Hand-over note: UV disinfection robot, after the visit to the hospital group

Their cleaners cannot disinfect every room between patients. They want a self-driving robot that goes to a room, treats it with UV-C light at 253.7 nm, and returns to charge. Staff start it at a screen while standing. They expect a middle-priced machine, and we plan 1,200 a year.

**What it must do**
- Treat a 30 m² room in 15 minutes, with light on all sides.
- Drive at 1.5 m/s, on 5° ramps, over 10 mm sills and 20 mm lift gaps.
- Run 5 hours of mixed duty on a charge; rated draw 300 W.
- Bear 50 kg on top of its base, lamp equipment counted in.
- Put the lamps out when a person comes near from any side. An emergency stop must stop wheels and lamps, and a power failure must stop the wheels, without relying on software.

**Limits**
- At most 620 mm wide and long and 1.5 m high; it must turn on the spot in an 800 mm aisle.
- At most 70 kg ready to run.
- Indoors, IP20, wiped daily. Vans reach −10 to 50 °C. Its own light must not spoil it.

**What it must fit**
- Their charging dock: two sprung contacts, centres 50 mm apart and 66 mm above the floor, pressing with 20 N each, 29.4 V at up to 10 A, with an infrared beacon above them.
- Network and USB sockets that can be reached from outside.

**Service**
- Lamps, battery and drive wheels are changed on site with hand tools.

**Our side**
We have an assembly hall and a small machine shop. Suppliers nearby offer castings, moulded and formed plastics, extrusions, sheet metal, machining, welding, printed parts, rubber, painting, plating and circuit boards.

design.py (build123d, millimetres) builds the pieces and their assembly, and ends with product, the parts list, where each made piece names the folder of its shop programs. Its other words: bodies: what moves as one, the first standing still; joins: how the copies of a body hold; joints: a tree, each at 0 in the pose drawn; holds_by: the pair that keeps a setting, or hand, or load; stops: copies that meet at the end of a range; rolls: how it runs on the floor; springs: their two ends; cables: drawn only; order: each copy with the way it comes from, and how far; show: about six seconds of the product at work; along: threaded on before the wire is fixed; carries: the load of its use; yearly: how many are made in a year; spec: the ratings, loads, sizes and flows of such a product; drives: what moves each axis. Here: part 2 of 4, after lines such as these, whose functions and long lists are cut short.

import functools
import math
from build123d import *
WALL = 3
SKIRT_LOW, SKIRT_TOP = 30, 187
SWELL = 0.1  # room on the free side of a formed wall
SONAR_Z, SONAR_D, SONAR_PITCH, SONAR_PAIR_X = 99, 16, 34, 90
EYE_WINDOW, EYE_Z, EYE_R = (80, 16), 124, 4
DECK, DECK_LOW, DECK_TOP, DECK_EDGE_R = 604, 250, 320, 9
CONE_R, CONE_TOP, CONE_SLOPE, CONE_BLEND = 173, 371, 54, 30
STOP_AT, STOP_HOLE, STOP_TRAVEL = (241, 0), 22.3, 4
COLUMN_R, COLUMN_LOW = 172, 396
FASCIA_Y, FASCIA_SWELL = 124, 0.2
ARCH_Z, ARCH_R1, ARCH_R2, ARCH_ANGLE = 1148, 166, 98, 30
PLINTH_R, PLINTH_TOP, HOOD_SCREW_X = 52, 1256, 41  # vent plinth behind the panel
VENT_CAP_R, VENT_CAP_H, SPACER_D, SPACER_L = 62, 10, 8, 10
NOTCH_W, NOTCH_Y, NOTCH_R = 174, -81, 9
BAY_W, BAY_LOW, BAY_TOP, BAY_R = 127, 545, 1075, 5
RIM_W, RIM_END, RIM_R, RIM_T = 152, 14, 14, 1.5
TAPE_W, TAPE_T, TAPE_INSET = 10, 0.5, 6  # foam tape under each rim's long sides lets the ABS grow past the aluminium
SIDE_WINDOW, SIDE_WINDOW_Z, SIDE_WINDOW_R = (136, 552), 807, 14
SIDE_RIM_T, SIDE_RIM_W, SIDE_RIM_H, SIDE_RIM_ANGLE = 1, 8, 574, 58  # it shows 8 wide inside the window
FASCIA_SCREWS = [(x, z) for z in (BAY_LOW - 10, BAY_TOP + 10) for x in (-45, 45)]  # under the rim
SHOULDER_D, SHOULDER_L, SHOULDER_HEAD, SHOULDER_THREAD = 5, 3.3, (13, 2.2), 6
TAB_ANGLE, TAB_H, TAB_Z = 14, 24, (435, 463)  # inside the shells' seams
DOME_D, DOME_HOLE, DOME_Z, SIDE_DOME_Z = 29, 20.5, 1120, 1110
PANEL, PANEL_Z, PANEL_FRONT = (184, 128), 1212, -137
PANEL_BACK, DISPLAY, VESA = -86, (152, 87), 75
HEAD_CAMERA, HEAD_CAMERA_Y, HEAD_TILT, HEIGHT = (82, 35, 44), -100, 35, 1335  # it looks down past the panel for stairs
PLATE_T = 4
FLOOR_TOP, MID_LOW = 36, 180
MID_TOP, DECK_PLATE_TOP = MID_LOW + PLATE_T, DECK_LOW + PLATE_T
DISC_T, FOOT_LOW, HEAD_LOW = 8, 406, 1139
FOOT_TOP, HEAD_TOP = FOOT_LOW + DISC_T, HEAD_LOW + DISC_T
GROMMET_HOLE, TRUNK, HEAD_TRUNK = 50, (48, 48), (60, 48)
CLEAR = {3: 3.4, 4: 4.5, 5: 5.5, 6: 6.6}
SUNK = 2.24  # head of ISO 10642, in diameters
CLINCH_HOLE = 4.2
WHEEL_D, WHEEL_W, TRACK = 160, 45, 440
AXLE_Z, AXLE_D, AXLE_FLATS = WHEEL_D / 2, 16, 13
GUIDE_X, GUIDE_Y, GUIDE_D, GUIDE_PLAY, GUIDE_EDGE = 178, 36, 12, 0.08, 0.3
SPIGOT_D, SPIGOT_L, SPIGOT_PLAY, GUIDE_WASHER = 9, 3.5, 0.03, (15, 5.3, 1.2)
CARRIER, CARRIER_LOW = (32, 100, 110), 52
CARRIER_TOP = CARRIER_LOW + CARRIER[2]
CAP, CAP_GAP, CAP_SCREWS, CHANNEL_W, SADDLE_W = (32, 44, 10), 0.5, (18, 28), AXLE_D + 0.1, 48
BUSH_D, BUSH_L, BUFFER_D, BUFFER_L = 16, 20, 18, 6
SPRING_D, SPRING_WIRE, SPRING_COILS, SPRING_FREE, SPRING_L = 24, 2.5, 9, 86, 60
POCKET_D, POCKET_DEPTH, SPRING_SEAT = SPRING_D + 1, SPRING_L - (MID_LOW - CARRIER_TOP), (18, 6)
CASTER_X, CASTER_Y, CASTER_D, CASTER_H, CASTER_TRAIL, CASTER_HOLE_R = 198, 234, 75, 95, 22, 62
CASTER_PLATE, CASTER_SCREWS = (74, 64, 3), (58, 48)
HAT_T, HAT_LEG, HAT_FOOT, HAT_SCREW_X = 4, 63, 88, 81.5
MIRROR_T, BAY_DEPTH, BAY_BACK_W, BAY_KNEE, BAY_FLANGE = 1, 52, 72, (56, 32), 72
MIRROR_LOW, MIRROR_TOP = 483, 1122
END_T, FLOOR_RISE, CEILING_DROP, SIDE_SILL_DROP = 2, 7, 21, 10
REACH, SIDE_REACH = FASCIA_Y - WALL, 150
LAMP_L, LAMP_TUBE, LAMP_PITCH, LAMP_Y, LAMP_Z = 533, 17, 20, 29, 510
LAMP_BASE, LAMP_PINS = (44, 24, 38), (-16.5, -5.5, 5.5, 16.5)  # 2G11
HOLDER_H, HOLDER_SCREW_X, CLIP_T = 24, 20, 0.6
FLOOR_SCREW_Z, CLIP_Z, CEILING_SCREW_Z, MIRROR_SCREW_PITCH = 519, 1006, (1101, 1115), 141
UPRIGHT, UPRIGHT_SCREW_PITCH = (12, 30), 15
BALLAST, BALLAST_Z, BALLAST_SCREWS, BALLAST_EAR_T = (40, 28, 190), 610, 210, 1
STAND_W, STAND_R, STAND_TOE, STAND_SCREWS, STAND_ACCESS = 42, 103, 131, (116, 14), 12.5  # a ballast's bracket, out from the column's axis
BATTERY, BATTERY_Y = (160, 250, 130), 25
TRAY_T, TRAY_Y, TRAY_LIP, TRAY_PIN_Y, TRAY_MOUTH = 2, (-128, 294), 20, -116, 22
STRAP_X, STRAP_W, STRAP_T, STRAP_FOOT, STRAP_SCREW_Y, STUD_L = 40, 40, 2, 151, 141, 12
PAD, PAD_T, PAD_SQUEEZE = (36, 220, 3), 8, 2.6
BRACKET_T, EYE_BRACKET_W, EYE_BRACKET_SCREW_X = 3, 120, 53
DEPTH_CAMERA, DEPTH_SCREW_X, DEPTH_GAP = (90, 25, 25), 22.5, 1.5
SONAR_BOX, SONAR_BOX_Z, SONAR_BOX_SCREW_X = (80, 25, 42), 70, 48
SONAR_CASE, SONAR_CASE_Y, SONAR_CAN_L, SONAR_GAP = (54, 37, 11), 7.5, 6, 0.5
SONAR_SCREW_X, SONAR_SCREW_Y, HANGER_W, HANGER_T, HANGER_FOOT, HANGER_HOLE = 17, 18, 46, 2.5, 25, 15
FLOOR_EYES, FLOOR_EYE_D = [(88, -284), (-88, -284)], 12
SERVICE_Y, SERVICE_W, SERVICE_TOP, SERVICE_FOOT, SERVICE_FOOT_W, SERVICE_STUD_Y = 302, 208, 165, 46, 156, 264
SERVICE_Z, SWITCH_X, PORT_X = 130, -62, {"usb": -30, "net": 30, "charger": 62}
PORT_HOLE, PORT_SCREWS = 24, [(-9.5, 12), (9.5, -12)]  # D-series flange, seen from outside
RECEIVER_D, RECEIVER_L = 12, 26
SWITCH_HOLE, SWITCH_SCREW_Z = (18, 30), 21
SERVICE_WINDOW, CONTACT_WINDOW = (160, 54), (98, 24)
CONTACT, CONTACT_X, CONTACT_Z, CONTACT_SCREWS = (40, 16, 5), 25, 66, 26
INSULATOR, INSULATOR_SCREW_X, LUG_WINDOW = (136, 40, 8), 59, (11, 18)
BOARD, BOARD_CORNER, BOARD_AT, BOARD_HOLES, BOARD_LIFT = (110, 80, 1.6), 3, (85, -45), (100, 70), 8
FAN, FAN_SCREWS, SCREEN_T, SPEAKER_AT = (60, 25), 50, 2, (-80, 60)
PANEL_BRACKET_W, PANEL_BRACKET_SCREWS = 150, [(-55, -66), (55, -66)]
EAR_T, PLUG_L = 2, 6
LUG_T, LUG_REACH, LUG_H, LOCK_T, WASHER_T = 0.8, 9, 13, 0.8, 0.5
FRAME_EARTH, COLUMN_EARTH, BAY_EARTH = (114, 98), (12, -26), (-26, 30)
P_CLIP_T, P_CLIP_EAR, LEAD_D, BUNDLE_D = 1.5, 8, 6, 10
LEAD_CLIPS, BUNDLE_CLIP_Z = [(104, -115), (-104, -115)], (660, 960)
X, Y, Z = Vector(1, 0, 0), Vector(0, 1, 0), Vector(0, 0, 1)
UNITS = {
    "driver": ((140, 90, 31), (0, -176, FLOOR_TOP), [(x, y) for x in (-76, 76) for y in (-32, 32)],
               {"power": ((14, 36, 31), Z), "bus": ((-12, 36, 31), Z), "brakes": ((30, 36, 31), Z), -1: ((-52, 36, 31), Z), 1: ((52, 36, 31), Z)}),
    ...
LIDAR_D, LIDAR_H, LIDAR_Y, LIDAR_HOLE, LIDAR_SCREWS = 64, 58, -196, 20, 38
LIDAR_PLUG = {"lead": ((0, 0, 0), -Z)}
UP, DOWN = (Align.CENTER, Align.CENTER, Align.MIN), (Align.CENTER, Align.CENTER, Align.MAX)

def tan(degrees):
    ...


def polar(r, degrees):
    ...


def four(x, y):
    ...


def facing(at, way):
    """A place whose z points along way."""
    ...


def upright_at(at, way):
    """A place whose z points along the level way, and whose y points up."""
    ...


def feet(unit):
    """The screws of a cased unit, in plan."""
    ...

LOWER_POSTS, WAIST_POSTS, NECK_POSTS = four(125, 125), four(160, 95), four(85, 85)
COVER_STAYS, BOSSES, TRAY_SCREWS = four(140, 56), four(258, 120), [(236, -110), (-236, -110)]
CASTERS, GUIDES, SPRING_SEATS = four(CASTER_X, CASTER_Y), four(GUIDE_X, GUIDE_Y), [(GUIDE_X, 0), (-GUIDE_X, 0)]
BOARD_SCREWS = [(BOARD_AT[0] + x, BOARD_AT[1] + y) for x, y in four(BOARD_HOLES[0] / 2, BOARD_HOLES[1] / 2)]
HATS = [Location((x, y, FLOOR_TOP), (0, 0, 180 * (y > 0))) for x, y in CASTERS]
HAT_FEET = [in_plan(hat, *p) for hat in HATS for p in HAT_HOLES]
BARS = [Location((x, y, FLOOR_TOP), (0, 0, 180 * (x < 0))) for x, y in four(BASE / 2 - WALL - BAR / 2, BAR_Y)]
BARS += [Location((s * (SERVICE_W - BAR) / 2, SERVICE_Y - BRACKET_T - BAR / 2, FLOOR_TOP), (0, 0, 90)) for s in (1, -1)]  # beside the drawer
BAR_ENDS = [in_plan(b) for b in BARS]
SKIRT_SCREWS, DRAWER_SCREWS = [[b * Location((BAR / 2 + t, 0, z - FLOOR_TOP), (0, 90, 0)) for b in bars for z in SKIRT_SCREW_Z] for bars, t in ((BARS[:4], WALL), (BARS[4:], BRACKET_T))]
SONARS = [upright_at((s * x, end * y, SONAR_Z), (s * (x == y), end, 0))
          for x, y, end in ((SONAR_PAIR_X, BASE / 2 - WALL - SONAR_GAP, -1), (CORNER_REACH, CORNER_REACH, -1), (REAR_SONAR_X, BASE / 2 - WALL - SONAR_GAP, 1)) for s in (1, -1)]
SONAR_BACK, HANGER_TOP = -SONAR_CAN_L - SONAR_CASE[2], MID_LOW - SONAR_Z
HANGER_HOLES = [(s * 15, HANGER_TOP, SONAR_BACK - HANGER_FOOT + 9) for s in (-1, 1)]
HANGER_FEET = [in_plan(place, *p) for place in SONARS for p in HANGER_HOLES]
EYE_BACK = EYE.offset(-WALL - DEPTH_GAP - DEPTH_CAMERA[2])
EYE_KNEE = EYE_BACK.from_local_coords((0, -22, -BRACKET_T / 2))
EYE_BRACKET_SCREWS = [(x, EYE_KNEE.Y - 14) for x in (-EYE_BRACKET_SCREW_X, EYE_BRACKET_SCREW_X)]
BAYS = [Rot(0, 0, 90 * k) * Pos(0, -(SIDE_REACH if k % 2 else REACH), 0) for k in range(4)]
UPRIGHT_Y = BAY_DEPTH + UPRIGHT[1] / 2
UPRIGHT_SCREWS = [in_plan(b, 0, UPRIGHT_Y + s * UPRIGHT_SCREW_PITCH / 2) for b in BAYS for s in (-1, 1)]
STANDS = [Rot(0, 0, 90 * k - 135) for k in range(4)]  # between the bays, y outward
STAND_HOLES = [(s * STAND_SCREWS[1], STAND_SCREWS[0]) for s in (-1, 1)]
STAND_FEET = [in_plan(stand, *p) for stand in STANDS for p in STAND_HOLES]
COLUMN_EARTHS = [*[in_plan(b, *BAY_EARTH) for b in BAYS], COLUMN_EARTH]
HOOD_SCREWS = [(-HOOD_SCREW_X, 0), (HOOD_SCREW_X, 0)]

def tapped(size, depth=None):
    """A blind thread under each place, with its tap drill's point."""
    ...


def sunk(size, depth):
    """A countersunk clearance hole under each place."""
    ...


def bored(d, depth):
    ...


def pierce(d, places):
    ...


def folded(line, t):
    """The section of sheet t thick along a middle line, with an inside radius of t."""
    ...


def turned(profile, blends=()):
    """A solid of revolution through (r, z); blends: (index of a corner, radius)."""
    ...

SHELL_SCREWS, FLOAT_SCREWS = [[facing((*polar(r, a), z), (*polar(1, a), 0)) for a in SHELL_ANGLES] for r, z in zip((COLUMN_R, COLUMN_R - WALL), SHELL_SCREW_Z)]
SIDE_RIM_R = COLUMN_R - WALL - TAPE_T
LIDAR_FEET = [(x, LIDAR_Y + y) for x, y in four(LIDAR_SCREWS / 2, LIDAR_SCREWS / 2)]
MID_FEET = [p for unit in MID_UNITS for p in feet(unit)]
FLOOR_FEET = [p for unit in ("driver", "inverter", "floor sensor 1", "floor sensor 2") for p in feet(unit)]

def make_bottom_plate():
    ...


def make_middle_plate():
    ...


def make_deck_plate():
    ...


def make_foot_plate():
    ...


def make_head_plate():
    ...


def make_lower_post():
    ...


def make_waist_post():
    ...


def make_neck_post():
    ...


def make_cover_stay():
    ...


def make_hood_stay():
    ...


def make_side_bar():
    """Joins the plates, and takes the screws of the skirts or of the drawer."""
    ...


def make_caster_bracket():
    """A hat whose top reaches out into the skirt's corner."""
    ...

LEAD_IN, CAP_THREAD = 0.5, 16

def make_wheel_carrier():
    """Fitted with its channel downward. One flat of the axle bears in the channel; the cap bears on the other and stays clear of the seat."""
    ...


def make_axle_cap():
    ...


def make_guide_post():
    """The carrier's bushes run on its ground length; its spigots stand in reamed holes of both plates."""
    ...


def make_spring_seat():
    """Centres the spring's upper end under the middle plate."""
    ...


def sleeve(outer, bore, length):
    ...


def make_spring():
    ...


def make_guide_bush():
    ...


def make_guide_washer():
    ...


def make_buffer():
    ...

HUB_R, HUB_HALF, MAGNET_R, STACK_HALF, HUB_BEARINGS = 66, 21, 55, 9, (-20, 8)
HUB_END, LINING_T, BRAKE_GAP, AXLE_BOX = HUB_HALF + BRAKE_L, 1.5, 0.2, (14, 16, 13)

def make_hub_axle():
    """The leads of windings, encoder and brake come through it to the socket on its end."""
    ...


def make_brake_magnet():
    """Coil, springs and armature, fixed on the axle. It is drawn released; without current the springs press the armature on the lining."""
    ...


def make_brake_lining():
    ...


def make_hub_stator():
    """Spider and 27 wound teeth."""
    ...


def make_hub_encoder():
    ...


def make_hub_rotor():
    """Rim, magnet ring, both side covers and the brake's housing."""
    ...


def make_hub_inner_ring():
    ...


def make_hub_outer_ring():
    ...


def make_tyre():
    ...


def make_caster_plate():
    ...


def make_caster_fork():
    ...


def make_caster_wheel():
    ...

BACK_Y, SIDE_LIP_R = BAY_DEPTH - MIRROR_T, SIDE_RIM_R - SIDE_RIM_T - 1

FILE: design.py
MIRROR_LINE = [(s * x, y) for s, half in ((-1, 1), (1, -1)) for x, y in
               [(BAY_FLANGE, MIRROR_T / 2), (BAY_W / 2, MIRROR_T / 2), BAY_KNEE, (BAY_BACK_W / 2, BAY_DEPTH - MIRROR_T / 2)][::half]]
HOLDER_SCREWS = [(s * HOLDER_SCREW_X, LAMP_Z - HOLDER_H / 2) for s in (-1, 1)]
BAY_SCREW_Z, MIRROR_SCREW_Z = (FLOOR_SCREW_Z, *CEILING_SCREW_Z), [CLIP_Z - k * MIRROR_SCREW_PITCH for k in range(4)]
EARTH_STUD = facing((BAY_EARTH[0], BAY_DEPTH, FLOOR_SCREW_Z), Y)


def make_reflector():
    with BuildPart() as mirror_:
        extrude(Plane.XY.offset(MIRROR_LOW) * folded(MIRROR_LINE, MIRROR_T), MIRROR_TOP - MIRROR_LOW, dir=Z)
        with Locations(*[facing((0, BAY_DEPTH, z), Y) for z in (*BAY_SCREW_Z, *MIRROR_SCREW_Z)], EARTH_STUD):
            bored(CLEAR[4], 3)
        with Locations(*[facing((x, BAY_DEPTH, z), Y) for x, z in HOLDER_SCREWS]):
            bored(CLEAR[3], 3)
    return mirror_.part


def bay_end_line(floor, side):
    """The middle line (y, z) of a bay's floor or ceiling: front flange, sloping facet, rear flange."""
    t, way = END_T, -1 if floor else 1
    edge = (BAY_LOW if floor else BAY_TOP) + way * t / 2
    front, back = Vector(t / 2, edge - SIDE_SILL_DROP * (floor and side)), Vector(BACK_Y - t / 2, edge + (FLOOR_RISE if floor else -CEILING_DROP))
    tail = (back.X, (FLOOR_SCREW_Z if floor else CEILING_SCREW_Z[-1]) + way * 7)
    lip = front + (front - back) * ((SIDE_LIP_R - SIDE_REACH) / (back.X - front.X))
    return [tuple(p)[:2] for p in ([lip, back, tail] if side else [(front.X, edge + way * 16), front, back, tail])]


def bay_end(floor, side):
    """Front and rear, its flange takes the fascia's screws. In the side bays the facet runs out to the round rim."""
    line, t = bay_end_line(floor, side), END_T
    front, back = Vector(0, *line[-3]), Vector(0, *line[-2])
    way = (back - front).normalized()
    facet = Plane(front - X.cross(way) * t / 2, X, X.cross(way))
    along = lambda y: (y - front.Y) / way.Y
    wide, narrow, first, last = BAY_W / 2 - 2.5, BAY_BACK_W / 2 - 2, along(6), (back - front).length - 6
    with BuildPart() as end:
        extrude(Plane.YZ * folded([tuple(front + way * last)[1:], *line[-2:]], t), narrow, both=True)
        if not side:
            extrude(Plane.YZ * folded([*line[:2], tuple(front + way * first)[1:]], t), wide, both=True)
        with BuildSketch(facet):
            with BuildLine():
                rake = [(wide, first), (BAY_KNEE[0] - 1.2, along(BAY_KNEE[1] - 0.5)), (narrow, last)]
                Polyline(*rake, *[(-x, v) for x, v in rake[::-1]])
                if side:
                    start = along(SIDE_REACH + 0.5 - math.sqrt(SIDE_LIP_R**2 - wide**2))
                    ThreePointArc((-wide, start), (0, 0), (wide, start))
                    Line((wide, start), rake[0])
                    Line((-wide, start), (-wide, first))
                else:
                    Line((-wide, first), rake[0])
            make_face()
            if floor:
                with Locations((0, along(LAMP_Y + LAMP_BASE[1] / 2 + 1.1))):
                    RectangleRounded(LAMP_BASE[0] + 3, LAMP_BASE[1] + 9.5, 3, align=(Align.CENTER, Align.MAX), mode=Mode.SUBTRACT)
        extrude(amount=t, dir=facet.z_dir)
        with Locations(*[facing((0, BACK_Y, z), Y) for z in ([FLOOR_SCREW_Z] if floor else CEILING_SCREW_Z)], *[EARTH_STUD] * floor):
            bored(CLEAR[4], 2 * t)
        if not side:
            with Locations(*[facing((x, 0, z), Y) for x, z in (FASCIA_SCREWS[:2] if floor else FASCIA_SCREWS[2:])]):
                bored(CLINCH_HOLE, 2 * t)
    return end.part


def make_bay_floor():
    return bay_end(True, False)


def make_bay_ceiling():
    return bay_end(False, False)


def make_side_bay_floor():
    return bay_end(True, True)


def make_side_bay_ceiling():
    return bay_end(False, True)


UPRIGHT_L = HEAD_LOW - FOOT_TOP
UPRIGHT_ENDS = [facing((0, s * UPRIGHT_SCREW_PITCH / 2, z), way) for s in (-1, 1) for z, way in ((0, -Z), (UPRIGHT_L, Z))]
UPRIGHT_FRONT = [facing((0, -UPRIGHT[1] / 2, z - FOOT_TOP), -Y) for z in (*BAY_SCREW_Z, *MIRROR_SCREW_Z)]
UPRIGHT_SIDE = [facing((-UPRIGHT[0] / 2, 0, z - FOOT_TOP), -X) for z in BUNDLE_CLIP_Z]


def make_upright():
    """Its threads set the heights of reflector, floor, ceiling and clips."""
    with BuildPart() as upright:
        Box(*UPRIGHT, UPRIGHT_L, align=UP)
        with Locations(*UPRIGHT_ENDS):
            tapped(5)
        with Locations(*UPRIGHT_FRONT):
            tapped(4)
        with Locations(*UPRIGHT_SIDE):
            bored(4, UPRIGHT[0])
    return upright.part


def make_lamp():
    """55 W twin-tube quartz lamp on a 2G11 base."""
    with BuildPart() as lamp:
        with BuildSketch():
            RectangleRounded(*LAMP_BASE[:2], 8)
        extrude(amount=LAMP_BASE[2])
        with Locations((-LAMP_PITCH / 2, 0), (LAMP_PITCH / 2, 0)):
            Cylinder(LAMP_TUBE / 2, LAMP_L, align=UP)
        fillet(lamp.edges().group_by(Axis.Z)[-1], 3)
        with Locations(facing((0, 0, LAMP_L - 18), X)):
            Cylinder(4.5, LAMP_PITCH)
        with Locations(*[(x, 0) for x in LAMP_PINS]):
            Cylinder(1.2, 6.5, align=DOWN)
    return lamp.part


def make_lamp_holder():
    """z = 0 is the lamp's seat; the contacts grip the pins' flanks."""
    back = BACK_Y - LAMP_Y
    with BuildPart() as holder:
        with BuildSketch():
            with Locations((0, (back - 14) / 2)):
                RectangleRounded(56, back + 14, 3)
        extrude(amount=-HOLDER_H)
        with Locations(*[(x, 0.8) for x in LAMP_PINS]):
            Box(2.4, 5, 8, align=DOWN, mode=Mode.SUBTRACT)
        with Locations(*[facing((x, back, z - LAMP_Z), Y) for x, z in HOLDER_SCREWS]):
            bored(3, 9)
    return holder.part


def make_lamp_clip():
    """Spring steel, about the lamp's middle line; its jaws reach just past the tubes' widest line."""
    back, t, r, half = BACK_Y - LAMP_Y, CLIP_T, LAMP_TUBE / 2, LAMP_PITCH / 2
    with BuildPart() as clip:
        with BuildSketch():
            with Locations((half, 0)):
                Circle(r + t)
                Circle(r, mode=Mode.SUBTRACT)
            with Locations((half, -3.2)):
                Rectangle(2 * r, 2 * r, align=(Align.MIN, Align.MIN), mode=Mode.INTERSECT)
            with Locations((half, r + 0.1)):
                Rectangle(t, back - r - 0.1, align=(Align.MIN, Align.MIN))
            with Locations((0, back)):
                Rectangle(half + t, t, align=(Align.MIN, Align.MAX))
            mirror(about=Plane.YZ)
        extrude(amount=5, both=True)
        with Locations(facing((0, back, 0), Y)):
            bored(CLEAR[4], 2)
    return clip.part


BALLAST_PLUGS = {"mains": ((0, 14, BALLAST[2] / 2), Z), "lamp": ((10, 14, -BALLAST[2] / 2), -Z)}
BALLAST_STUDS = [facing((0, STAND_R - BRACKET_T, BALLAST_Z + s * BALLAST_SCREWS / 2), Y) for s in (-1, 1)]
STAND_LINE = [(STAND_TOE, FOOT_TOP + BRACKET_T / 2), (STAND_R - BRACKET_T / 2, FOOT_TOP + BRACKET_T / 2), (STAND_R - BRACKET_T / 2, BALLAST_Z + BALLAST_SCREWS / 2 + 10)]


def make_ballast_bracket():
    """Stands between two bays, so that the ballast faces the shell and is changed with only that off."""
    with BuildPart() as bracket:
        extrude(Plane.YZ * folded(STAND_LINE, BRACKET_T), STAND_W / 2, both=True)
        with Locations(*[(x, y, FOOT_TOP) for x, y in STAND_HOLES]):
            bored(CLEAR[4], 4)
        with Locations((0, math.hypot(*NECK_POSTS[0]), FOOT_TOP)):
            bored(STAND_ACCESS, 4)
        with Locations(*BALLAST_STUDS):
            bored(4, 4)
    return bracket.part


def make_ballast():
    with BuildPart() as ballast:
        Box(*BALLAST, align=(Align.CENTER, Align.MIN, Align.CENTER))
        chamfer(ballast.edges().filter_by(Axis.Z).group_by(Axis.Y)[-1], 3)
        Box(BALLAST[0], BALLAST_EAR_T, BALLAST_SCREWS + 14, align=(Align.CENTER, Align.MIN, Align.CENTER))
        with Locations(*[facing((0, 0, s * BALLAST_SCREWS / 2), Y) for s in (-1, 1)]):
            bored(CLEAR[4], 2)
        sockets(BALLAST_PLUGS)
    return ballast.part


# ---------------------------------------------------------------- Brackets
BATTERY_LOW = FLOOR_TOP + TRAY_T
TRAY_LINE = [(s * (BATTERY[0] / 2 + 0.5 + TRAY_T / 2), z) for s, half in ((-1, 1), (1, -1)) for z in [TRAY_LIP, TRAY_T / 2][::half]]
TRAY_STUDS = [(x, BATTERY_Y + y) for x, y in four(STRAP_X, STRAP_SCREW_Y)] + [(s * STRAP_X, SERVICE_STUD_Y) for s in (1, -1)]
STRAP_Y, STRAP_RISE = BATTERY[1] / 2 + 0.5 + STRAP_T / 2, BATTERY[2] + PAD_T - PAD_SQUEEZE
STRAP_LINE = [(s * y, z) for s, half in ((-1, 1), (1, -1)) for y, z in
              [(STRAP_FOOT, STRAP_T / 2), (STRAP_Y, STRAP_T / 2), (STRAP_Y, STRAP_RISE + STRAP_T / 2)][::half]]
EYE_LINE = [(EYE_KNEE.Y - 20, FLOOR_TOP + BRACKET_T / 2), (EYE_KNEE.Y, FLOOR_TOP + BRACKET_T / 2), (EYE_KNEE.Y, EYE_KNEE.Z), tuple(EYE_BACK.from_local_coords((0, 12, -BRACKET_T / 2)))[1:]]
SERVICE_LINE = [(SERVICE_Y - SERVICE_FOOT, BATTERY_LOW + BRACKET_T / 2), (SERVICE_Y - BRACKET_T / 2, BATTERY_LOW + BRACKET_T / 2), (SERVICE_Y - BRACKET_T / 2, SERVICE_TOP)]
HANGER_LINE = [(SONAR_SCREW_Y - 12, SONAR_BACK - HANGER_T / 2), (HANGER_TOP - HANGER_T / 2, SONAR_BACK - HANGER_T / 2), (HANGER_TOP - HANGER_T / 2, SONAR_BACK - HANGER_FOOT)]
CAMERA_LOW = HEIGHT - 45  # the middle of the head camera's sloping seat
HEAD_SEAT = Vector(HEAD_CAMERA_Y, CAMERA_LOW) - Vector(polar(BRACKET_T / 2, 90 + HEAD_TILT))
PANEL_LINE = [(-53, HEAD_TOP + BRACKET_T / 2), (PANEL_BACK + BRACKET_T / 2, HEAD_TOP + BRACKET_T / 2),
              *[(y, HEAD_SEAT.Y + (y - HEAD_SEAT.X) * tan(HEAD_TILT)) for y in (PANEL_BACK + BRACKET_T / 2, -112)]]
SERVICE_OUT, SERVICE_IN = Plane((0, SERVICE_Y, 0), -X, Y), Plane((0, SERVICE_Y - BRACKET_T, 0), X, -Y)
PORT_FIXINGS = [(x - u, SERVICE_Z + v) for x in PORT_X.values() for u, v in PORT_SCREWS]
SWITCH_FIXINGS = [(SWITCH_X, SERVICE_Z + s * SWITCH_SCREW_Z) for s in (-1, 1)]
INSULATOR_FIXINGS = [(s * INSULATOR_SCREW_X, CONTACT_Z) for s in (-1, 1)]
CONTACT_FIXINGS = [s * CONTACT_X + k * CONTACT_SCREWS / 2 for s in (-1, 1) for k in (-1, 1)]
VESA_HOLES = [(x, PANEL_Z + z) for x, z in four(VESA / 2, VESA / 2)]
VESA_SCREWS = [facing((x, PANEL_BACK + BRACKET_T, z), Y) for x, z in VESA_HOLES]  # countersunk, so that the hood lifts past them
CAMERA_SCREWS = [(s * 25, -8) for s in (-1, 1)]  # from the middle of the seat


def make_battery_tray():
    """The mouth at its front finds a shoulder screw in the bottom plate, which holds that end."""
    front, rear = TRAY_Y
    slot = SHOULDER_D / 2 + 0.25
    with BuildPart() as tray:
        extrude(Plane.XZ.offset(-front) * folded(TRAY_LINE, TRAY_T), rear - front, dir=Y)
        with BuildSketch():
            with BuildLine():
                Polyline((-slot, TRAY_PIN_Y + 1), (-slot, TRAY_PIN_Y - 3), (-TRAY_MOUTH / 2, front), (TRAY_MOUTH / 2, front), (slot, TRAY_PIN_Y - 3), (slot, TRAY_PIN_Y + 1))
                ThreePointArc((slot, TRAY_PIN_Y + 1), (0, TRAY_PIN_Y + 1 + slot), (-slot, TRAY_PIN_Y + 1))
            make_face()
            with Locations(*TRAY_STUDS):
                Circle(2)
        extrude(amount=TRAY_T, mode=Mode.SUBTRACT)
    return tray.part


def make_battery_strap():
    with BuildPart() as strap:
        extrude(Plane.YZ * folded(STRAP_LINE, STRAP_T), STRAP_W / 2, both=True)
        with Locations((0, -STRAP_SCREW_Y), (0, STRAP_SCREW_Y)):
            bored(CLEAR[4], 5)
    return strap.part


def make_battery_pad():
    """Soft closed-cell foam, squeezed by a third."""
    with BuildPart() as pad:
        with BuildSketch():
            RectangleRounded(*PAD)
        extrude(amount=PAD_T)
    return pad.part


def make_camera_bracket():
    with BuildPart() as bracket:
        extrude(Plane.YZ * folded(EYE_LINE, BRACKET_T), EYE_BRACKET_W / 2, both=True)
        with Locations(*[(x, y, FLOOR_TOP) for x, y in EYE_BRACKET_SCREWS]):
            bored(CLEAR[4], 4)
        with Locations(*[EYE_BACK.location * Pos(s * DEPTH_SCREW_X, 0) for s in (-1, 1)]):
            bored(CLEAR[3], 4)
        with Locations(*[facing((s * SONAR_BOX_SCREW_X, EYE_KNEE.Y, SONAR_BOX_Z), Y) for s in (-1, 1)]):
            bored(3, 4)
    return bracket.part


def make_sonar_hanger():
    """Hangs a sonar under the middle plate, so that the skirts come off without leads."""
    with BuildPart() as hanger:
        extrude(Plane.YZ * folded(HANGER_LINE, HANGER_T), HANGER_W / 2, both=True)
        with Locations(*[(s * SONAR_SCREW_X, SONAR_SCREW_Y, SONAR_BACK) for s in (-1, 1)]):
            bored(CLEAR[3], 3)
        with Locations((0, SONAR_SCREW_Y, SONAR_BACK)):
            bored(HANGER_HOLE, 3)
        with Locations(*[facing(at, Y) for at in HANGER_HOLES]):
            bored(CLEAR[4], 3)
    return hanger.part


def make_service_panel():
    """The drawer's face; fingers pull it by its top edge."""
    low = BATTERY_LOW + 4 * BRACKET_T
    with BuildPart() as panel:
        extrude(Plane.YZ * folded(SERVICE_LINE, BRACKET_T), SERVICE_FOOT_W / 2, both=True)
        with BuildSketch(SERVICE_IN):
            with Locations((0, (low + SERVICE_TOP) / 2)):
                RectangleRounded(SERVICE_W, SERVICE_TOP - low, 4)
        extrude(amount=-BRACKET_T)
        with Locations(*[(x, y, BATTERY_LOW) for x, y in TRAY_STUDS[4:]]):
            bored(CLEAR[4], 4)
        with BuildSketch(SERVICE_IN):
            with Locations((0, CONTACT_Z)):
                RectangleRounded(*CONTACT_WINDOW, 4)
            with Locations((SWITCH_X, SERVICE_Z)):
                RectangleRounded(*SWITCH_HOLE, 1)
            for d, places in ((PORT_HOLE, [(x, SERVICE_Z) for x in PORT_X.values()]), (RECEIVER_D + 0.5, [(0, SERVICE_Z)]), (3, PORT_FIXINGS + INSULATOR_FIXINGS), (CLEAR[3], SWITCH_FIXINGS)):
                with Locations(*places):
                    Circle(d / 2)
        extrude(amount=-BRACKET_T, mode=Mode.SUBTRACT)
        with Locations(*DRAWER_SCREWS):
            sunk(4, BRACKET_T)
    return panel.part


def make_insulator():
    with BuildPart() as block:
        with BuildSketch():
            RectangleRounded(*INSULATOR[:2], 3)
            with Locations(*[(s * CONTACT_X, (LUG_WINDOW[1] - LUG_WINDOW[0]) / 2) for s in (-1, 1)]):
                SlotOverall(*LUG_WINDOW[::-1], rotation=90, mode=Mode.SUBTRACT)
            pierce(CLEAR[4], [(x, 0) for x in CONTACT_FIXINGS])
            pierce(CLEAR[3], [(x, 0) for x, z in INSULATOR_FIXINGS])
        extrude(amount=INSULATOR[2])
    return block.part


def make_charging_contact():
    with BuildPart() as contact:
        with BuildSketch():
            RectangleRounded(*CONTACT[:2], 3)
            pierce(4, [(k * CONTACT_SCREWS / 2, 0) for k in (-1, 0, 1)])  # the middle one takes the lead's lug
        extrude(amount=CONTACT[2])
    return contact.part


PANEL_PLUGS = {name: ((x, PANEL_BACK - 2, PANEL_Z - 16), Y) for name, x in (("speaker", -16), ("power", 0), ("net", 16))}
PANEL_PLUGS["camera"] = ((20, PANEL_BACK - 2, PANEL_Z + 40), Y)


def make_panel_bracket():
    """Carries the touch panel on VESA 75 and the head camera above it."""
    with BuildPart() as bracket:
        extrude(Plane.YZ * folded(PANEL_LINE, BRACKET_T), PANEL_BRACKET_W / 2, both=True)
        with Locations(*on(PANEL_BRACKET_SCREWS, HEAD_TOP), *[HEAD_CAMERA_AT * Pos(x, y, 0) for x, y in CAMERA_SCREWS]):
            bored(CLEAR[4], 4)
        with Locations((*UPRIGHT_SCREWS[0], HEAD_TOP)):
            bored(10.5, 4)
        with Locations(facing(*PANEL_PLUGS["camera"])):
            bored(16, 6)
        with BuildSketch(Plane.XZ.offset(-PANEL_BACK)):
            with Locations((0, PANEL_Z - 16)):
                RectangleRounded(54, 22, 5)
        extrude(amount=-BRACKET_T, mode=Mode.SUBTRACT)
        with Locations(*VESA_SCREWS):
            sunk(4, BRACKET_T)
    return bracket.part


def make_control_board():
    with BuildPart() as board:
        with BuildSketch():
            RectangleRounded(*BOARD[:2], BOARD_CORNER)
            pierce(3.2, four(BOARD_HOLES[0] / 2, BOARD_HOLES[1] / 2))
        extrude(amount=BOARD[2])
    return board.part


# ---------------------------------------------------------------- Bought units
def sockets(plugs):
    """A keyed socket with its plug at each place."""
    for at, way in plugs.values():
        with Locations(facing(at, way)):
            Box(9, 9, PLUG_L, align=UP)
            with Locations((0, 4.5)):
                Box(3, 1.6, PLUG_L - 1, align=UP)


def cased(unit, fins=0):
    """A cased unit on a flat foot, with grooves between cooling fins on top."""
    (l, w, h), _, holes, plugs = UNITS[unit]
    with BuildPart() as case:
        with BuildSketch():
            RectangleRounded(l, w, 3)
        extrude(amount=h)
        with BuildSketch():
            RectangleRounded(max(l, 2 * max(x for x, _ in holes) + 11), max(w, 2 * max(y for _, y in holes) + 11), 3)
            pierce(CLEAR[4], holes)
        extrude(amount=EAR_T)
        if fins:
            with Locations((0, 0, h)), GridLocations(0, 7, 1, fins):
                Box(l, 4, 5, align=DOWN, mode=Mode.SUBTRACT)
        sockets(plugs)
    return case.part


def make_motor_driver():
    return cased("driver", fins=9)


def make_inverter():
    return cased("inverter", fins=9)


def make_computer():
    return cased("computer", fins=14)


def make_converter():
    return cased("converter", fins=7)


def make_fuse_block():
    return cased("fuse block")


def make_floor_sensor():
    """Looks down through the bottom plate for a stair's edge."""
    with BuildPart() as sensor:
        add(cased("floor sensor 1"))
        bored(FLOOR_EYE_D - 2, 1)
    return sensor.part


def make_relay():
    return cased("drive relay")


def make_lamp_terminal_block():
    return cased("mains block")


def make_head_terminal_block():
    return cased("head block")


def make_lidar():
    """Its mirror spins inside the dark window above the foot."""
    r, foot = LIDAR_D / 2, LIDAR_H / 2
    with BuildPart() as lidar:
        add(turned([(0, 0), (r, 0), (r, foot), (r - 2, foot + 1), (r - 4, LIDAR_H), (0, LIDAR_H)], [(4, 4)]))
        with GridLocations(LIDAR_SCREWS, LIDAR_SCREWS, 2, 2):
            bored(4, 8)
        sockets(LIDAR_PLUG)
    return lidar.part


def make_speaker():
    with BuildPart() as speaker:
        add(cased("speaker"))
        with Locations((0, 0, UNITS["speaker"][0][2])):
            Cone(7, 18, 5, align=DOWN, mode=Mode.SUBTRACT)
    return speaker.part


BATTERY_PLUGS = {name: ((x, BATTERY[1] / 2, z), Y) for name, x, z in (("main", -70, 102), ("dock", 0, 50), ("charger", 70, 92), ("data", 0, 112))}


def make_battery():
    with BuildPart() as battery:
        Box(*BATTERY, align=UP)
        fillet(battery.edges(), 4)
        sockets(BATTERY_PLUGS)
    return battery.part


SONAR_PLUGS = {2 * k + (s < 0): ((s * SONAR_BOX[0] / 2, y, z), X * s) for k, (y, z) in enumerate(((7, 13), (18, 13), (18, -13))) for s in (1, -1)}
SONAR_PLUGS["bus"] = ((0, SONAR_BOX[1], 13), Y)


def make_sonar_controller():
    with BuildPart() as box:
        Box(*SONAR_BOX, align=(Align.CENTER, Align.MIN, Align.CENTER))
        Box(2 * SONAR_BOX_SCREW_X + 10, EAR_T, 16, align=(Align.CENTER, Align.MIN, Align.CENTER))
        with Locations(*[facing((s * SONAR_BOX_SCREW_X, 0, 0), Y) for s in (-1, 1)]):
            bored(CLEAR[3], 4)
        sockets(SONAR_PLUGS)
    return box.part


SONAR_PLUG = {"lead": ((0, SONAR_SCREW_Y, SONAR_BACK), -Z)}


def make_sonar_head():
    """Sender and receiver on one case; z = 0 is their faces."""
    with BuildPart() as sonar:
        with Locations((0, SONAR_CASE_Y, -SONAR_CAN_L)):
            Box(*SONAR_CASE, align=DOWN)
        with GridLocations(SONAR_PITCH, 0, 2, 1):
            Cylinder(SONAR_D / 2, SONAR_CAN_L, align=DOWN)
            bored(SONAR_D - 3, 0.5)
        with Locations(*[(s * SONAR_SCREW_X, SONAR_SCREW_Y, SONAR_BACK) for s in (-1, 1)]):
            bored(3, 6)
        sockets(SONAR_PLUG)
    return sonar.part


RECEIVER_PLUG = {"lead": ((0, 0, -RECEIVER_L), -Z)}


def make_dock_receiver():
    """Finds the dock's infrared beacon; z = 0 lies on the panel's outside."""
    r = RECEIVER_D / 2
    with BuildPart() as receiver:
        add(turned([(0, -RECEIVER_L), (r, -RECEIVER_L), (r, 0), (r + 2, 0), (r + 2, 1.5), (r - 1, 3.5), (0, 3.5)]))
        with Locations(facing(*RECEIVER_PLUG["lead"])):
            Box(7, 7, PLUG_L, align=UP)
    return receiver.part


DEPTH_PLUG = {"lead": ((-30, DEPTH_CAMERA[1] / 2, 8), Y)}


def make_depth_camera():
    """z = 0 is its back."""
    with BuildPart() as camera:
        with BuildSketch():
            RectangleRounded(*DEPTH_CAMERA[:2], 7)
        extrude(amount=DEPTH_CAMERA[2])
        with BuildSketch(Plane.XY.offset(DEPTH_CAMERA[2])):
            with Locations((0, 0.6)):
                SlotOverall(EYE_WINDOW[0] - 2, EYE_WINDOW[1] - 3)
        extrude(amount=DEPTH_GAP + 2)
        with Locations(*[(x, 0.6, DEPTH_CAMERA[2] + DEPTH_GAP + 2) for x in (-30, -13, 18)]):
            bored(8, 0.8)
        with Locations((-DEPTH_SCREW_X, 0), (DEPTH_SCREW_X, 0)):
            bored(3, 6)
        sockets(DEPTH_PLUG)
    return camera.part


def make_touch_panel():
    """7 inch panel computer with a small camera in its bezel."""
    with BuildPart() as panel:
        with BuildSketch(Plane.XZ.offset(FASCIA_Y + 0.5)):
            with Locations((0, PANEL_Z)):
                RectangleRounded(*PANEL, 7)
        extrude(amount=-PANEL_FRONT - FASCIA_Y - 0.5)
        fillet(panel.edges().group_by(Axis.Y)[0], 1.5)
        with BuildSketch(Plane.XY.offset(ARCH_Z + 5)):
            with Locations((0, (PANEL_BACK - FASCIA_Y - 0.5) / 2)):
                Rectangle(NOTCH_W - 2, FASCIA_Y + 0.5 + PANEL_BACK)
            fillet(vertices().group_by(Axis.Y)[-1], 6)
        extrude(amount=PANEL[1] - 14)
        with BuildSketch(Plane.XZ.offset(-PANEL_FRONT)):
            with Locations((0, PANEL_Z + 1)):
                Rectangle(*DISPLAY)
            with Locations((-7, PANEL_Z + 54)):
                Circle(2.5)
        extrude(amount=-1, mode=Mode.SUBTRACT)
        with Locations(*[facing((x, PANEL_BACK, z), Y) for x, z in VESA_HOLES]):
            bored(4, 9)
        sockets(PANEL_PLUGS)
    return panel.part


def make_display():
    with BuildPart() as glass:
        Box(*DISPLAY, 0.8, align=UP)
    return glass.part


CAMERA_PLUG = {"lead": ((PANEL_PLUGS["camera"][0][0], HEAD_CAMERA[1] / 2 - PLUG_L, 14), Y)}


def make_head_camera():
    """Its socket is sunk, so that the hood lifts past it."""
    with BuildPart() as camera:
        Box(*HEAD_CAMERA, align=UP)
        fillet(camera.edges().filter_by(Axis.Z) + camera.edges().group_by(Axis.Z)[-1], 2.5)
        with Locations(*[facing((x, -HEAD_CAMERA[1] / 2, 26), -Y) for x in (-20, 20)]):
            Cylinder(12, 1, align=UP)
            bored(19, 2)
        with Locations(*CAMERA_SCREWS):
            bored(4, 9)
        with Locations(facing(*CAMERA_PLUG["lead"])):
            Box(16, 16, PLUG_L, align=UP, mode=Mode.SUBTRACT)
        sockets(CAMERA_PLUG)
    return camera.part


DOME_L, DOME_THREAD, NUT_T = 22, 20, 5
DOME_PLUG = {"lead": ((0, 0, -DOME_L), -Z)}


def make_dome_sensor():
    """Passive infrared detector: Fresnel dome, bezel and M20 neck."""
    r = DOME_D / 2
    with BuildPart() as sensor:
        with BuildSketch(Plane.XZ):
            with BuildLine():
                Polyline((0, 12.5), (0, -DOME_L), (DOME_THREAD / 2, -DOME_L), (DOME_THREAD / 2, 0), (r, 0), (r, 1.5), (r - 1, 3), (r - 2.5, 3))
                TangentArc((0, 12.5), (r - 2.5, 3), tangent=X)
            make_face()
        revolve(axis=Axis.Z)
        sockets(DOME_PLUG)
    return sensor.part


def panel_nut(thread):
    with BuildPart() as nut:
        with BuildSketch():
            RegularPolygon(thread / 2 + 2, 6, major_radius=False)
            Circle(thread / 2, mode=Mode.SUBTRACT)
        extrude(amount=NUT_T)
    return nut.part


STOP_THREAD, STOP_L, STOP_COLLAR = 22, 40, 12


def make_dome_nut():
    return panel_nut(DOME_THREAD)


def make_receiver_nut():
    return panel_nut(RECEIVER_D)


def make_stop_nut():
    return panel_nut(STOP_THREAD)


def make_stop_switch():
    r = STOP_THREAD / 2
    return turned([(0, -STOP_L), (r - 1, -STOP_L), (r - 1, -14), (r, -14), (r, 0), (14.5, 0), (14.5, STOP_COLLAR), (8.05, STOP_COLLAR), (8.05, -2), (10, -2), (10, -5 - STOP_TRAVEL), (0, -5 - STOP_TRAVEL)])


def make_stop_button():
    low = STOP_COLLAR + STOP_TRAVEL
    return turned([(0, -5), (9.9, -5), (9.9, -2), (8, -2), (8, low), (15, low), (19, low + 4), (19, low + 11), (10, low + 13), (0, low + 13)], [(7, 2.5), (8, 20)])


SWITCH_PLUGS = {"in": ((0, 10, 30), Z), "out": ((0, -10, 30), Z)}


def make_main_switch():
    """Rocker circuit breaker; z = 0 lies on the panel's inside and its case toward +z."""
    with BuildPart() as switch:
        Box(20, 2 * SWITCH_SCREW_Z + 9, 30, align=UP)
        with BuildSketch(Plane.YZ):
            Polygon((-13, 0), (-13, -3), (0, -3.5), (13, -5.5), (13, 0), align=None)
        extrude(amount=SWITCH_HOLE[0] / 2 - 1, both=True)
        with Locations((0, -SWITCH_SCREW_Z), (0, SWITCH_SCREW_Z)):
            bored(3, 6)
        sockets(SWITCH_PLUGS)
    return switch.part


PORT_L = 28


def panel_port(mouth):
    """D-series feed-through; z = 0 lies on the panel's outside."""
    with BuildPart() as port_:
        with BuildSketch():
            RectangleRounded(26, 31, 3.5)
            pierce(CLEAR[3], PORT_SCREWS)
        extrude(amount=2)
        Cylinder(PORT_HOLE / 2 - 0.2, PORT_L, align=DOWN)
        extrude(Plane.XY.offset(2) * mouth, 12, dir=-Z, mode=Mode.SUBTRACT)
    return port_.part


def make_usb_port():
    return panel_port(Rectangle(12.5, 5.1))  # USB 3.0 type A


def make_network_port():
    return panel_port(Rectangle(11.9, 7) + Pos(0, -4) * Rectangle(4, 3))  # RJ45


def make_charger_socket():
    return panel_port(Circle(9.6) - Circle(7.9))  # XLR


def make_fan():
    size, h = FAN
    with BuildPart() as fan:
        with BuildSketch():
            RectangleRounded(size, size, 4)
            Circle(size / 2 - 2, mode=Mode.SUBTRACT)
            pierce(CLEAR[4], four(FAN_SCREWS / 2, FAN_SCREWS / 2))
        extrude(amount=h)
        Cylinder(12, h - 2, align=UP)
        with PolarLocations(size / 3, 4):
            Box(size / 3, 2.5, 3, align=UP)
        with Locations((0, 0, h / 2)), PolarLocations(18.5, 7):
            Box(16, 14, 1, rotation=(40, 0, 0))
    return fan.part


def make_dust_screen():
    """Its gauze is drawn as a grid."""
    with BuildPart() as screen:
        with BuildSketch():
            RectangleRounded(FAN[0], FAN[0], 4)
            with GridLocations(6, 6, 7, 7):
                Rectangle(5, 5, mode=Mode.SUBTRACT)
            pierce(CLEAR[4], four(FAN_SCREWS / 2, FAN_SCREWS / 2))
        extrude(amount=SCREEN_T)
    return screen.part

def grommet(t):
    r = GROMMET_HOLE / 2
    return turned([(r - 3, -2), (r + 1, -2), (r + 2, 0), (r, 0), (r, t), (r + 4, t), (r + 4, t + 2), (r - 3, t + 2)])


def make_grommet():
    return grommet(PLATE_T)


def make_column_grommet():
    return grommet(DISC_T)


def make_standoff():
    return sleeve(CLINCH_HOLE, 3, PLATE_T + BOARD_LIFT)


def screw(kind, d, length):
    """ISO 4762 (cap), ISO 7380 (button) or ISO 10642 (sunk), with its hexagon socket."""
    r, tip = d / 2, [(0, -length), (0.4 * d, -length), (d / 2, 0.1 * d - length)]
    cap, button = {3: 5.5, 4: 7, 5: 8.5, 6: 10}[d] / 2, {3: 5.7, 4: 7.6, 5: 9.5, 6: 10.5}[d] / 2
    head, key = {"cap": ([(r, 0), (cap, 0), (cap, 0.9 * d), (cap - 0.1 * d, d), (0, d)], {3: 2.5, 4: 3, 5: 4, 6: 5}[d]),
                 "button": ([(r, 0), (button, 0), (button, 0.08 * d), (0.8 * button, 0.34 * d), (0.5 * button, 0.55 * d), (0, 0.55 * d)], {3: 2, 4: 2.5, 5: 3, 6: 4}[d]),
                 "sunk": ([(r, r - SUNK * r), (SUNK * r, 0), (0, 0)], {3: 2, 4: 2.5, 5: 3, 6: 4}[d])}[kind]
    with BuildPart() as bolt:
        add(turned(tip + head))
        with BuildSketch(Plane.XY.offset(head[-1][1])):
            RegularPolygon(key / 2, 6, major_radius=False)
        extrude(amount=-0.4 * d, mode=Mode.SUBTRACT)
    return bolt.part


def make_shoulder_screw():
    """z = 0 is the face that its shoulder seats on."""
    r, head, top = SHOULDER_D / 2, SHOULDER_HEAD[0] / 2, SHOULDER_L + SHOULDER_HEAD[1]
    with BuildPart() as bolt:
        add(turned([(0, -SHOULDER_THREAD), (1.6, -SHOULDER_THREAD), (2, 0.4 - SHOULDER_THREAD), (2, 0), (r, 0), (r, SHOULDER_L), (head, SHOULDER_L), (head, SHOULDER_L + 0.8), (head - 3, top), (0, top)]))
        with BuildSketch(Plane.XY.offset(top)):
            RegularPolygon(1.25, 6, major_radius=False)
        extrude(amount=-2, mode=Mode.SUBTRACT)
    return bolt.part


def make_stud():
    """Self-clinching; z = 0 is flush with the sheet's far face."""
    return turned([(0, 0), (2, 0), (2, STUD_L - 0.45), (1.55, STUD_L), (0, STUD_L)])


def lock_nut(d):
    """ISO 10511"""
    flats, hexagon, height = {4: (7, 3.2, 5), 6: (10, 5.2, 7)}[d]
    with BuildPart() as nut:
        with BuildSketch():
            RegularPolygon(flats / 2, 6, major_radius=False)
        extrude(amount=hexagon)
        Cylinder(0.47 * flats, height, align=UP)
        bored(d, height)
    return nut.part


def make_caster_nut():
    return lock_nut(6)


def make_earth_nut():
    return lock_nut(4)


def make_stud_nut():
    return lock_nut(4)


def make_washer():
    return sleeve(7, 3.2, WASHER_T)


def make_lock_washer():
    """Its teeth are left out."""
    return sleeve(8, 4.3, LOCK_T)


def make_ring_lug():
    """Its barrel stands up at a right angle."""
    with BuildPart() as lug:
        with BuildSketch():
            Circle(4)
            Rectangle(LUG_REACH, 4, align=(Align.MIN, Align.CENTER))
            Circle(2.15, mode=Mode.SUBTRACT)
        extrude(amount=LUG_T)
        with Locations((LUG_REACH, 0)):
            Cylinder(2.5, LUG_H, align=UP)
    return lug.part


def loop(bore):
    """The middle of a P-clip's loop; its screw is the z axis and the cable runs along y."""
    return bore / 2 + P_CLIP_EAR, 0, bore / 2 + P_CLIP_T


def p_clip(bore):
    x, _, z = loop(bore)
    with BuildPart() as clip:
        with BuildSketch(Plane.XZ):
            with Locations((x, 0)):
                Rectangle(x + 5, 2 * P_CLIP_T, align=(Align.MAX, Align.MIN))
            with Locations((x, z)):
                Circle(z)
                Circle(bore / 2, mode=Mode.SUBTRACT)
        extrude(amount=5, both=True)
        bored(CLEAR[4], 4)
    return clip.part


def make_lead_clip():
    return p_clip(LEAD_D)


def make_bundle_clip():
    return p_clip(BUNDLE_D)


def make_clinch_nut():
    return turned([(1.5, -0.9), (CLINCH_HOLE / 2, -0.9), (CLINCH_HOLE / 2, 0), (3.15, 0), (3.15, 1.5), (1.5, 1.5)])


# ---------------------------------------------------------------- Places
FLIP = Rot(180, 0, 0)


def on(points, z):
    return [Pos(x, y, z) for x, y in points]


def under(points, z):
    return [Pos(x, y, z) * FLIP for x, y in points]


AT = {unit: Pos(spec[1]) for unit, spec in UNITS.items()}
SIDES = (1, -1)  # the robot's left is +x
HUBS = [Plane((s * TRACK / 2, 0, AXLE_Z), Y * s, X * s).location for s in SIDES]
ENDS = [Rot(0, 0, 0), Rot(0, 0, 180)]
INWARD, OUTWARD = Rot(-90, 0, 0), Rot(90, 0, 0)
DOMES = [Rot(0, 0, 90 * k) * Pos(0, -COLUMN_R if k % 2 else -FASCIA_Y - FASCIA_SWELL, SIDE_DOME_Z if k % 2 else DOME_Z) * OUTWARD for k in range(4)]
DOME_GRIP = [COLUMN_R - math.sqrt((COLUMN_R - WALL) ** 2 - (DOME_THREAD / 2 + 2) ** 2) if k % 2 else WALL + FASCIA_SWELL for k in range(4)]
BALLASTS = [stand * Pos(0, STAND_R, BALLAST_Z) for stand in STANDS]
STUDS = on(TRAY_STUDS, FLOOR_TOP) + [stand * stud for stand in STANDS for stud in BALLAST_STUDS]
STUD_GRIPS = [TRAY_T + STRAP_T] * 4 + [TRAY_T + BRACKET_T] * 2 + [BRACKET_T + BALLAST_EAR_T] * 8
SHOULDER_SCREWS = [*FLOAT_SCREWS, Pos(0, TRAY_PIN_Y, FLOOR_TOP)]
GUIDE_WASHERS = under(GUIDES, FLOOR_TOP - PLATE_T) + on(GUIDES, MID_TOP)
RECEIVER_AT, HEAD_CAMERA_AT = SERVICE_OUT.location * Pos(0, SERVICE_Z), Pos(0, HEAD_CAMERA_Y, CAMERA_LOW) * Rot(HEAD_TILT, 0, 0)
VENT_CAP_TOP = PLINTH_TOP + SPACER_L + WALL
SONAR_BOX_AT = Pos(0, EYE_KNEE.Y + BRACKET_T / 2, SONAR_BOX_Z)
SWITCH_AT = SERVICE_IN.location * Pos(SWITCH_X, SERVICE_Z)
PORT_AT = {name: SERVICE_OUT.location * Pos(-x, SERVICE_Z) for name, x in PORT_X.items()}
BATTERY_AT, BOARD_TOP = Pos(0, BATTERY_Y, BATTERY_LOW), MID_TOP + BOARD_LIFT + BOARD[2]
STOP, LIDAR_AT = Pos(*STOP_AT, DECK_TOP), Pos(0, LIDAR_Y, MID_TOP)
BEHIND = SERVICE_IN.offset(INSULATOR[2]).location
CASTER_BOLTS = [(x + u, y + v) for x, y in CASTERS for u, v in four(CASTER_SCREWS[0] / 2, CASTER_SCREWS[1] / 2)]
TABS = [e * Location((0, 0, z), (0, 0, seam - TAB_ANGLE / 2)) for e in ENDS for seam, z in zip((-90, 90), TAB_Z)]
BAY_RIMS = [e * Pos(0, -FASCIA_Y - FASCIA_SWELL - TAPE_T, (BAY_LOW + BAY_TOP) / 2) * OUTWARD for e in ENDS]
TAPE_ANGLE = SIDE_RIM_ANGLE / 2 - math.degrees(TAPE_INSET / SIDE_RIM_R)
TAPES = [rim * Pos(s * (RIM_W / 2 - TAPE_INSET), 0, -TAPE_T) for rim in BAY_RIMS for s in SIDES]
TAPES += [e * Rot(0, 0, s * TAPE_ANGLE) * upright_at((SIDE_RIM_R, 0, SIDE_WINDOW_Z), X) for e in ENDS for s in SIDES]
BAY_LUGS = [b * Pos(EARTH_STUD.position) * INWARD * Rot(0, 0, 90) for b in BAYS]
FOOT_LUGS = [Location((x, y, FOOT_TOP), (0, 0, 90 * k + 90 * (k < 4))) for k, (x, y) in enumerate(COLUMN_EARTHS)]
DOCK_LUGS = [SERVICE_IN.location * Pos(s * CONTACT_X, CONTACT_Z) * Rot(0, 0, 90) for s in SIDES]
FRAME_LUG = Location((*FRAME_EARTH, FLOOR_TOP), (0, 0, 90))
LUGS = [*FOOT_LUGS, *DOCK_LUGS, FRAME_LUG]
LEAD_CLIP_AT = [place * Rot(0, 0, -90) for place in under(LEAD_CLIPS, MID_LOW)]
BUNDLE_CLIP_AT = [BAYS[2] * Plane((-UPRIGHT[0] / 2, UPRIGHT_Y, z), Y, -X).location for z in BUNDLE_CLIP_Z]

# Each kind of screw: head, diameter, length and places. Those of the running gear and the frame are set with medium thread locker
SCREWS = {
    "Caster screw": ("button", 6, 16, under(CASTER_BOLTS, CASTER_H - CASTER_PLATE[2])),
    "Bracket screw": ("cap", 4, 8, on(HAT_FEET, FLOOR_TOP + HAT_T) + on(EYE_BRACKET_SCREWS, FLOOR_TOP + BRACKET_T)),
    "Cap screw": ("cap", 5, 25, under([(s * GUIDE_X + u, v) for s in SIDES for u, v in four(CAP_SCREWS[0] / 2, CAP_SCREWS[1] / 2)], AXLE_Z - AXLE_FLATS / 2 - CAP[2])),
    "Post screw": ("cap", 6, 16, under(LOWER_POSTS, FLOOR_TOP - PLATE_T) + on(LOWER_POSTS, MID_TOP)
                   + under(WAIST_POSTS, MID_LOW) + on(WAIST_POSTS, DECK_PLATE_TOP) + under(NECK_POSTS, DECK_LOW)),
    "Foot screw": ("cap", 6, 20, on(NECK_POSTS, FOOT_TOP)),
    "Bar screw": ("cap", 5, 16, under(BAR_ENDS, FLOOR_TOP - PLATE_T)),
    "Bar top screw": ("sunk", 5, 16, on(BAR_ENDS, MID_TOP)),
    "Guide screw": ("cap", 5, 12, [washer * Pos(0, 0, GUIDE_WASHER[2]) for washer in GUIDE_WASHERS]),
    "Seat screw": ("button", 4, 10, under(SPRING_SEATS, MID_LOW - SPRING_SEAT[1])),
    "Drawer screw": ("sunk", 4, 12, DRAWER_SCREWS),
    "Hanger screw": ("cap", 4, 6, under(HANGER_FEET, MID_LOW - HANGER_T)),
    "Sonar screw": ("button", 3, 6, [place * Pos(s * SONAR_SCREW_X, SONAR_SCREW_Y, SONAR_BACK - HANGER_T) * FLIP for place in SONARS for s in (-1, 1)]),
    "Unit screw": ("cap", 4, 6, on(FLOOR_FEET, FLOOR_TOP + EAR_T) + on(MID_FEET, MID_TOP + EAR_T)),
    "Column screw": ("cap", 4, 10, on(feet("mains block"), FOOT_TOP + EAR_T) + on(feet("head block") + feet("speaker"), HEAD_TOP + EAR_T) + on(PANEL_BRACKET_SCREWS, HEAD_TOP + BRACKET_T)
                     + on(STAND_FEET, FOOT_TOP + BRACKET_T)),
    "Earth screw": ("cap", 4, 8, [lug * Pos(0, 0, LUG_T + LOCK_T) for lug in FOOT_LUGS]),
    "Terminal screw": ("cap", 4, 6, [lug * Pos(0, 0, LUG_T + LOCK_T) for lug in (*DOCK_LUGS, FRAME_LUG)]),
    "Earth stud": ("button", 4, 10, [lug * Pos(0, 0, -MIRROR_T - END_T) * FLIP for lug in BAY_LUGS]),
    "Clip screw": ("button", 4, 8, [clip * Pos(0, 0, 2 * P_CLIP_T) for clip in LEAD_CLIP_AT + BUNDLE_CLIP_AT]),
    "Depth camera screw": ("button", 3, 6, [EYE_BACK.location * Pos(s * DEPTH_SCREW_X, 0, -BRACKET_T) * FLIP for s in (-1, 1)]),
    "Sonar box screw": ("button", 3, 6, [SONAR_BOX_AT * Pos(s * SONAR_BOX_SCREW_X, EAR_T, 0) * INWARD for s in (-1, 1)]),
    "Port screw": ("button", 3, 6, [facing((x, SERVICE_Y + 2, z), Y) for x, z in PORT_FIXINGS] + [facing((x, SERVICE_Y, z), Y) for x, z in SWITCH_FIXINGS]),
    "Contact screw": ("button", 4, 12, [BEHIND * Pos(x, CONTACT_Z) for x in CONTACT_FIXINGS]),
    "Insulator screw": ("button", 3, 12, [BEHIND * Pos(x, z, WASHER_T) for x, z in INSULATOR_FIXINGS]),
    "Lidar screw": ("cap", 4, 10, under(LIDAR_FEET, MID_LOW)),
    "Board screw": ("cap", 3, 8, on(BOARD_SCREWS, BOARD_TOP)),
    "Tray screw": ("button", 4, 8, on(TRAY_SCREWS, SKIRT_TOP)),
    "Stay screw": ("cap", 4, 12, under(COVER_STAYS, DECK_LOW)),
    "Ring screw": ("button", 4, 16, on(COVER_STAYS, CONE_TOP + SWELL + WALL)),
    "Upright screw": ("cap", 5, 20, under(UPRIGHT_SCREWS, FOOT_LOW) + on(UPRIGHT_SCREWS, HEAD_TOP)),
    "Bay screw": ("button", 4, 12, [b * Pos(0, BACK_Y - END_T, z) * OUTWARD for b in BAYS for z in BAY_SCREW_Z]),
    "Reflector screw": ("button", 4, 10, [b * Pos(0, BACK_Y - CLIP_T * (z == CLIP_Z), z) * OUTWARD for b in BAYS for z in MIRROR_SCREW_Z]),
    "Holder screw": ("button", 3, 8, [b * Pos(x, BAY_DEPTH, z) * INWARD for b in BAYS for x, z in HOLDER_SCREWS]),
    "Fan screw": ("cap", 4, 35, on(four(FAN_SCREWS / 2, FAN_SCREWS / 2), HEAD_TOP + FAN[1] + SCREEN_T)),
    "Hood stay screw": ("cap", 4, 16, under(HOOD_SCREWS, HEAD_LOW)),
    "Hood screw": ("button", 4, 25, on(HOOD_SCREWS, VENT_CAP_TOP)),
    "Head camera screw": ("button", 4, 10, [HEAD_CAMERA_AT * Pos(x, y, -BRACKET_T) * FLIP for x, y in CAMERA_SCREWS]),
    "Panel screw": ("sunk", 4, 10, VESA_SCREWS),
    "Fascia screw": ("sunk", 3, 8, [e * facing((x, -FASCIA_Y, z), -Y) for e in ENDS for x, z in FASCIA_SCREWS]),
    "Shell screw": ("button", 4, 12, SHELL_SCREWS),
    "Skirt screw": ("button", 4, 12, SKIRT_SCREWS),
}


def screws(name):
    *size, places = SCREWS[name]
    shape = screw(*size)
    return [place * shape for place in places]


def copies(shape, places):
    return [place * shape for place in places]


if __name__ == "__main__":
    assembly = Compound(children=[
        Pos(0, 0, FLOOR_TOP - PLATE_T) * make_bottom_plate(),  # Bottom plate-1
        Pos(0, 0, MID_LOW) * make_middle_plate(),  # Middle plate-1
        Pos(0, 0, DECK_LOW) * make_deck_plate(),  # Deck plate-1
        Pos(0, 0, FOOT_LOW) * make_foot_plate(),  # Foot plate-1
        Pos(0, 0, HEAD_LOW) * make_head_plate(),  # Head plate-1
        *copies(make_lower_post(), on(LOWER_POSTS, FLOOR_TOP)),  # Lower post
        *copies(make_waist_post(), on(WAIST_POSTS, MID_TOP)),  # Waist post
        *copies(make_neck_post(), on(NECK_POSTS, DECK_PLATE_TOP)),  # Neck post
        *copies(make_cover_stay(), on(COVER_STAYS, DECK_PLATE_TOP)),  # Cover stay
        *copies(make_hood_stay(), on(HOOD_SCREWS, HEAD_TOP)),  # Hood stay
        *copies(make_side_bar(), BARS),  # Side bar
        *copies(make_caster_bracket(), HATS),  # Caster bracket
        *copies(make_caster_plate(), on(CASTERS, 0)),  # Caster plate
        *copies(make_caster_fork(), on(CASTERS, 0)),  # Caster fork
        *copies(make_caster_wheel(), [Location((x, y + CASTER_TRAIL, CASTER_D / 2), (0, 90, 0)) for x, y in CASTERS]),  # Caster wheel
        *copies(make_wheel_carrier(), under(SPRING_SEATS, CARRIER_TOP)),  # Wheel carrier
        *copies(make_axle_cap(), under(SPRING_SEATS, AXLE_Z - AXLE_FLATS / 2)),  # Axle cap
        *copies(make_guide_post(), on(GUIDES, FLOOR_TOP)),  # Guide post
        *copies(make_guide_bush(), on(GUIDES, CARRIER_LOW + LEAD_IN) + on(GUIDES, CARRIER_TOP - LEAD_IN - BUSH_L)),  # Guide bush
        *copies(make_buffer(), on(GUIDES, FLOOR_TOP) + on(GUIDES, MID_LOW - BUFFER_L)),  # Buffer
        *copies(make_guide_washer(), GUIDE_WASHERS),  # Guide washer
        *copies(make_spring(), on(SPRING_SEATS, MID_LOW - SPRING_L)),  # Spring
        *copies(make_spring_seat(), under(SPRING_SEATS, MID_LOW)),  # Spring seat
        *copies(make_hub_axle(), HUBS),  # Motor axle
        *copies(make_hub_stator(), HUBS),  # Motor stator
        *copies(make_hub_encoder(), HUBS),  # Motor encoder
        *copies(make_hub_rotor(), HUBS),  # Motor rotor
        *copies(make_hub_inner_ring(), [h * Pos(0, 0, z) for h in HUBS for z in HUB_BEARINGS]),  # Bearing inner ring
        *copies(make_hub_outer_ring(), [h * Pos(0, 0, z) for h in HUBS for z in HUB_BEARINGS]),  # Bearing outer ring
        *copies(make_brake_lining(), [h * Pos(0, 0, HUB_HALF) for h in HUBS]),  # Brake lining
        *copies(make_brake_magnet(), [h * Pos(0, 0, HUB_HALF + LINING_T + BRAKE_GAP) for h in HUBS]),  # Brake magnet
        *copies(make_tyre(), HUBS),  # Tyre
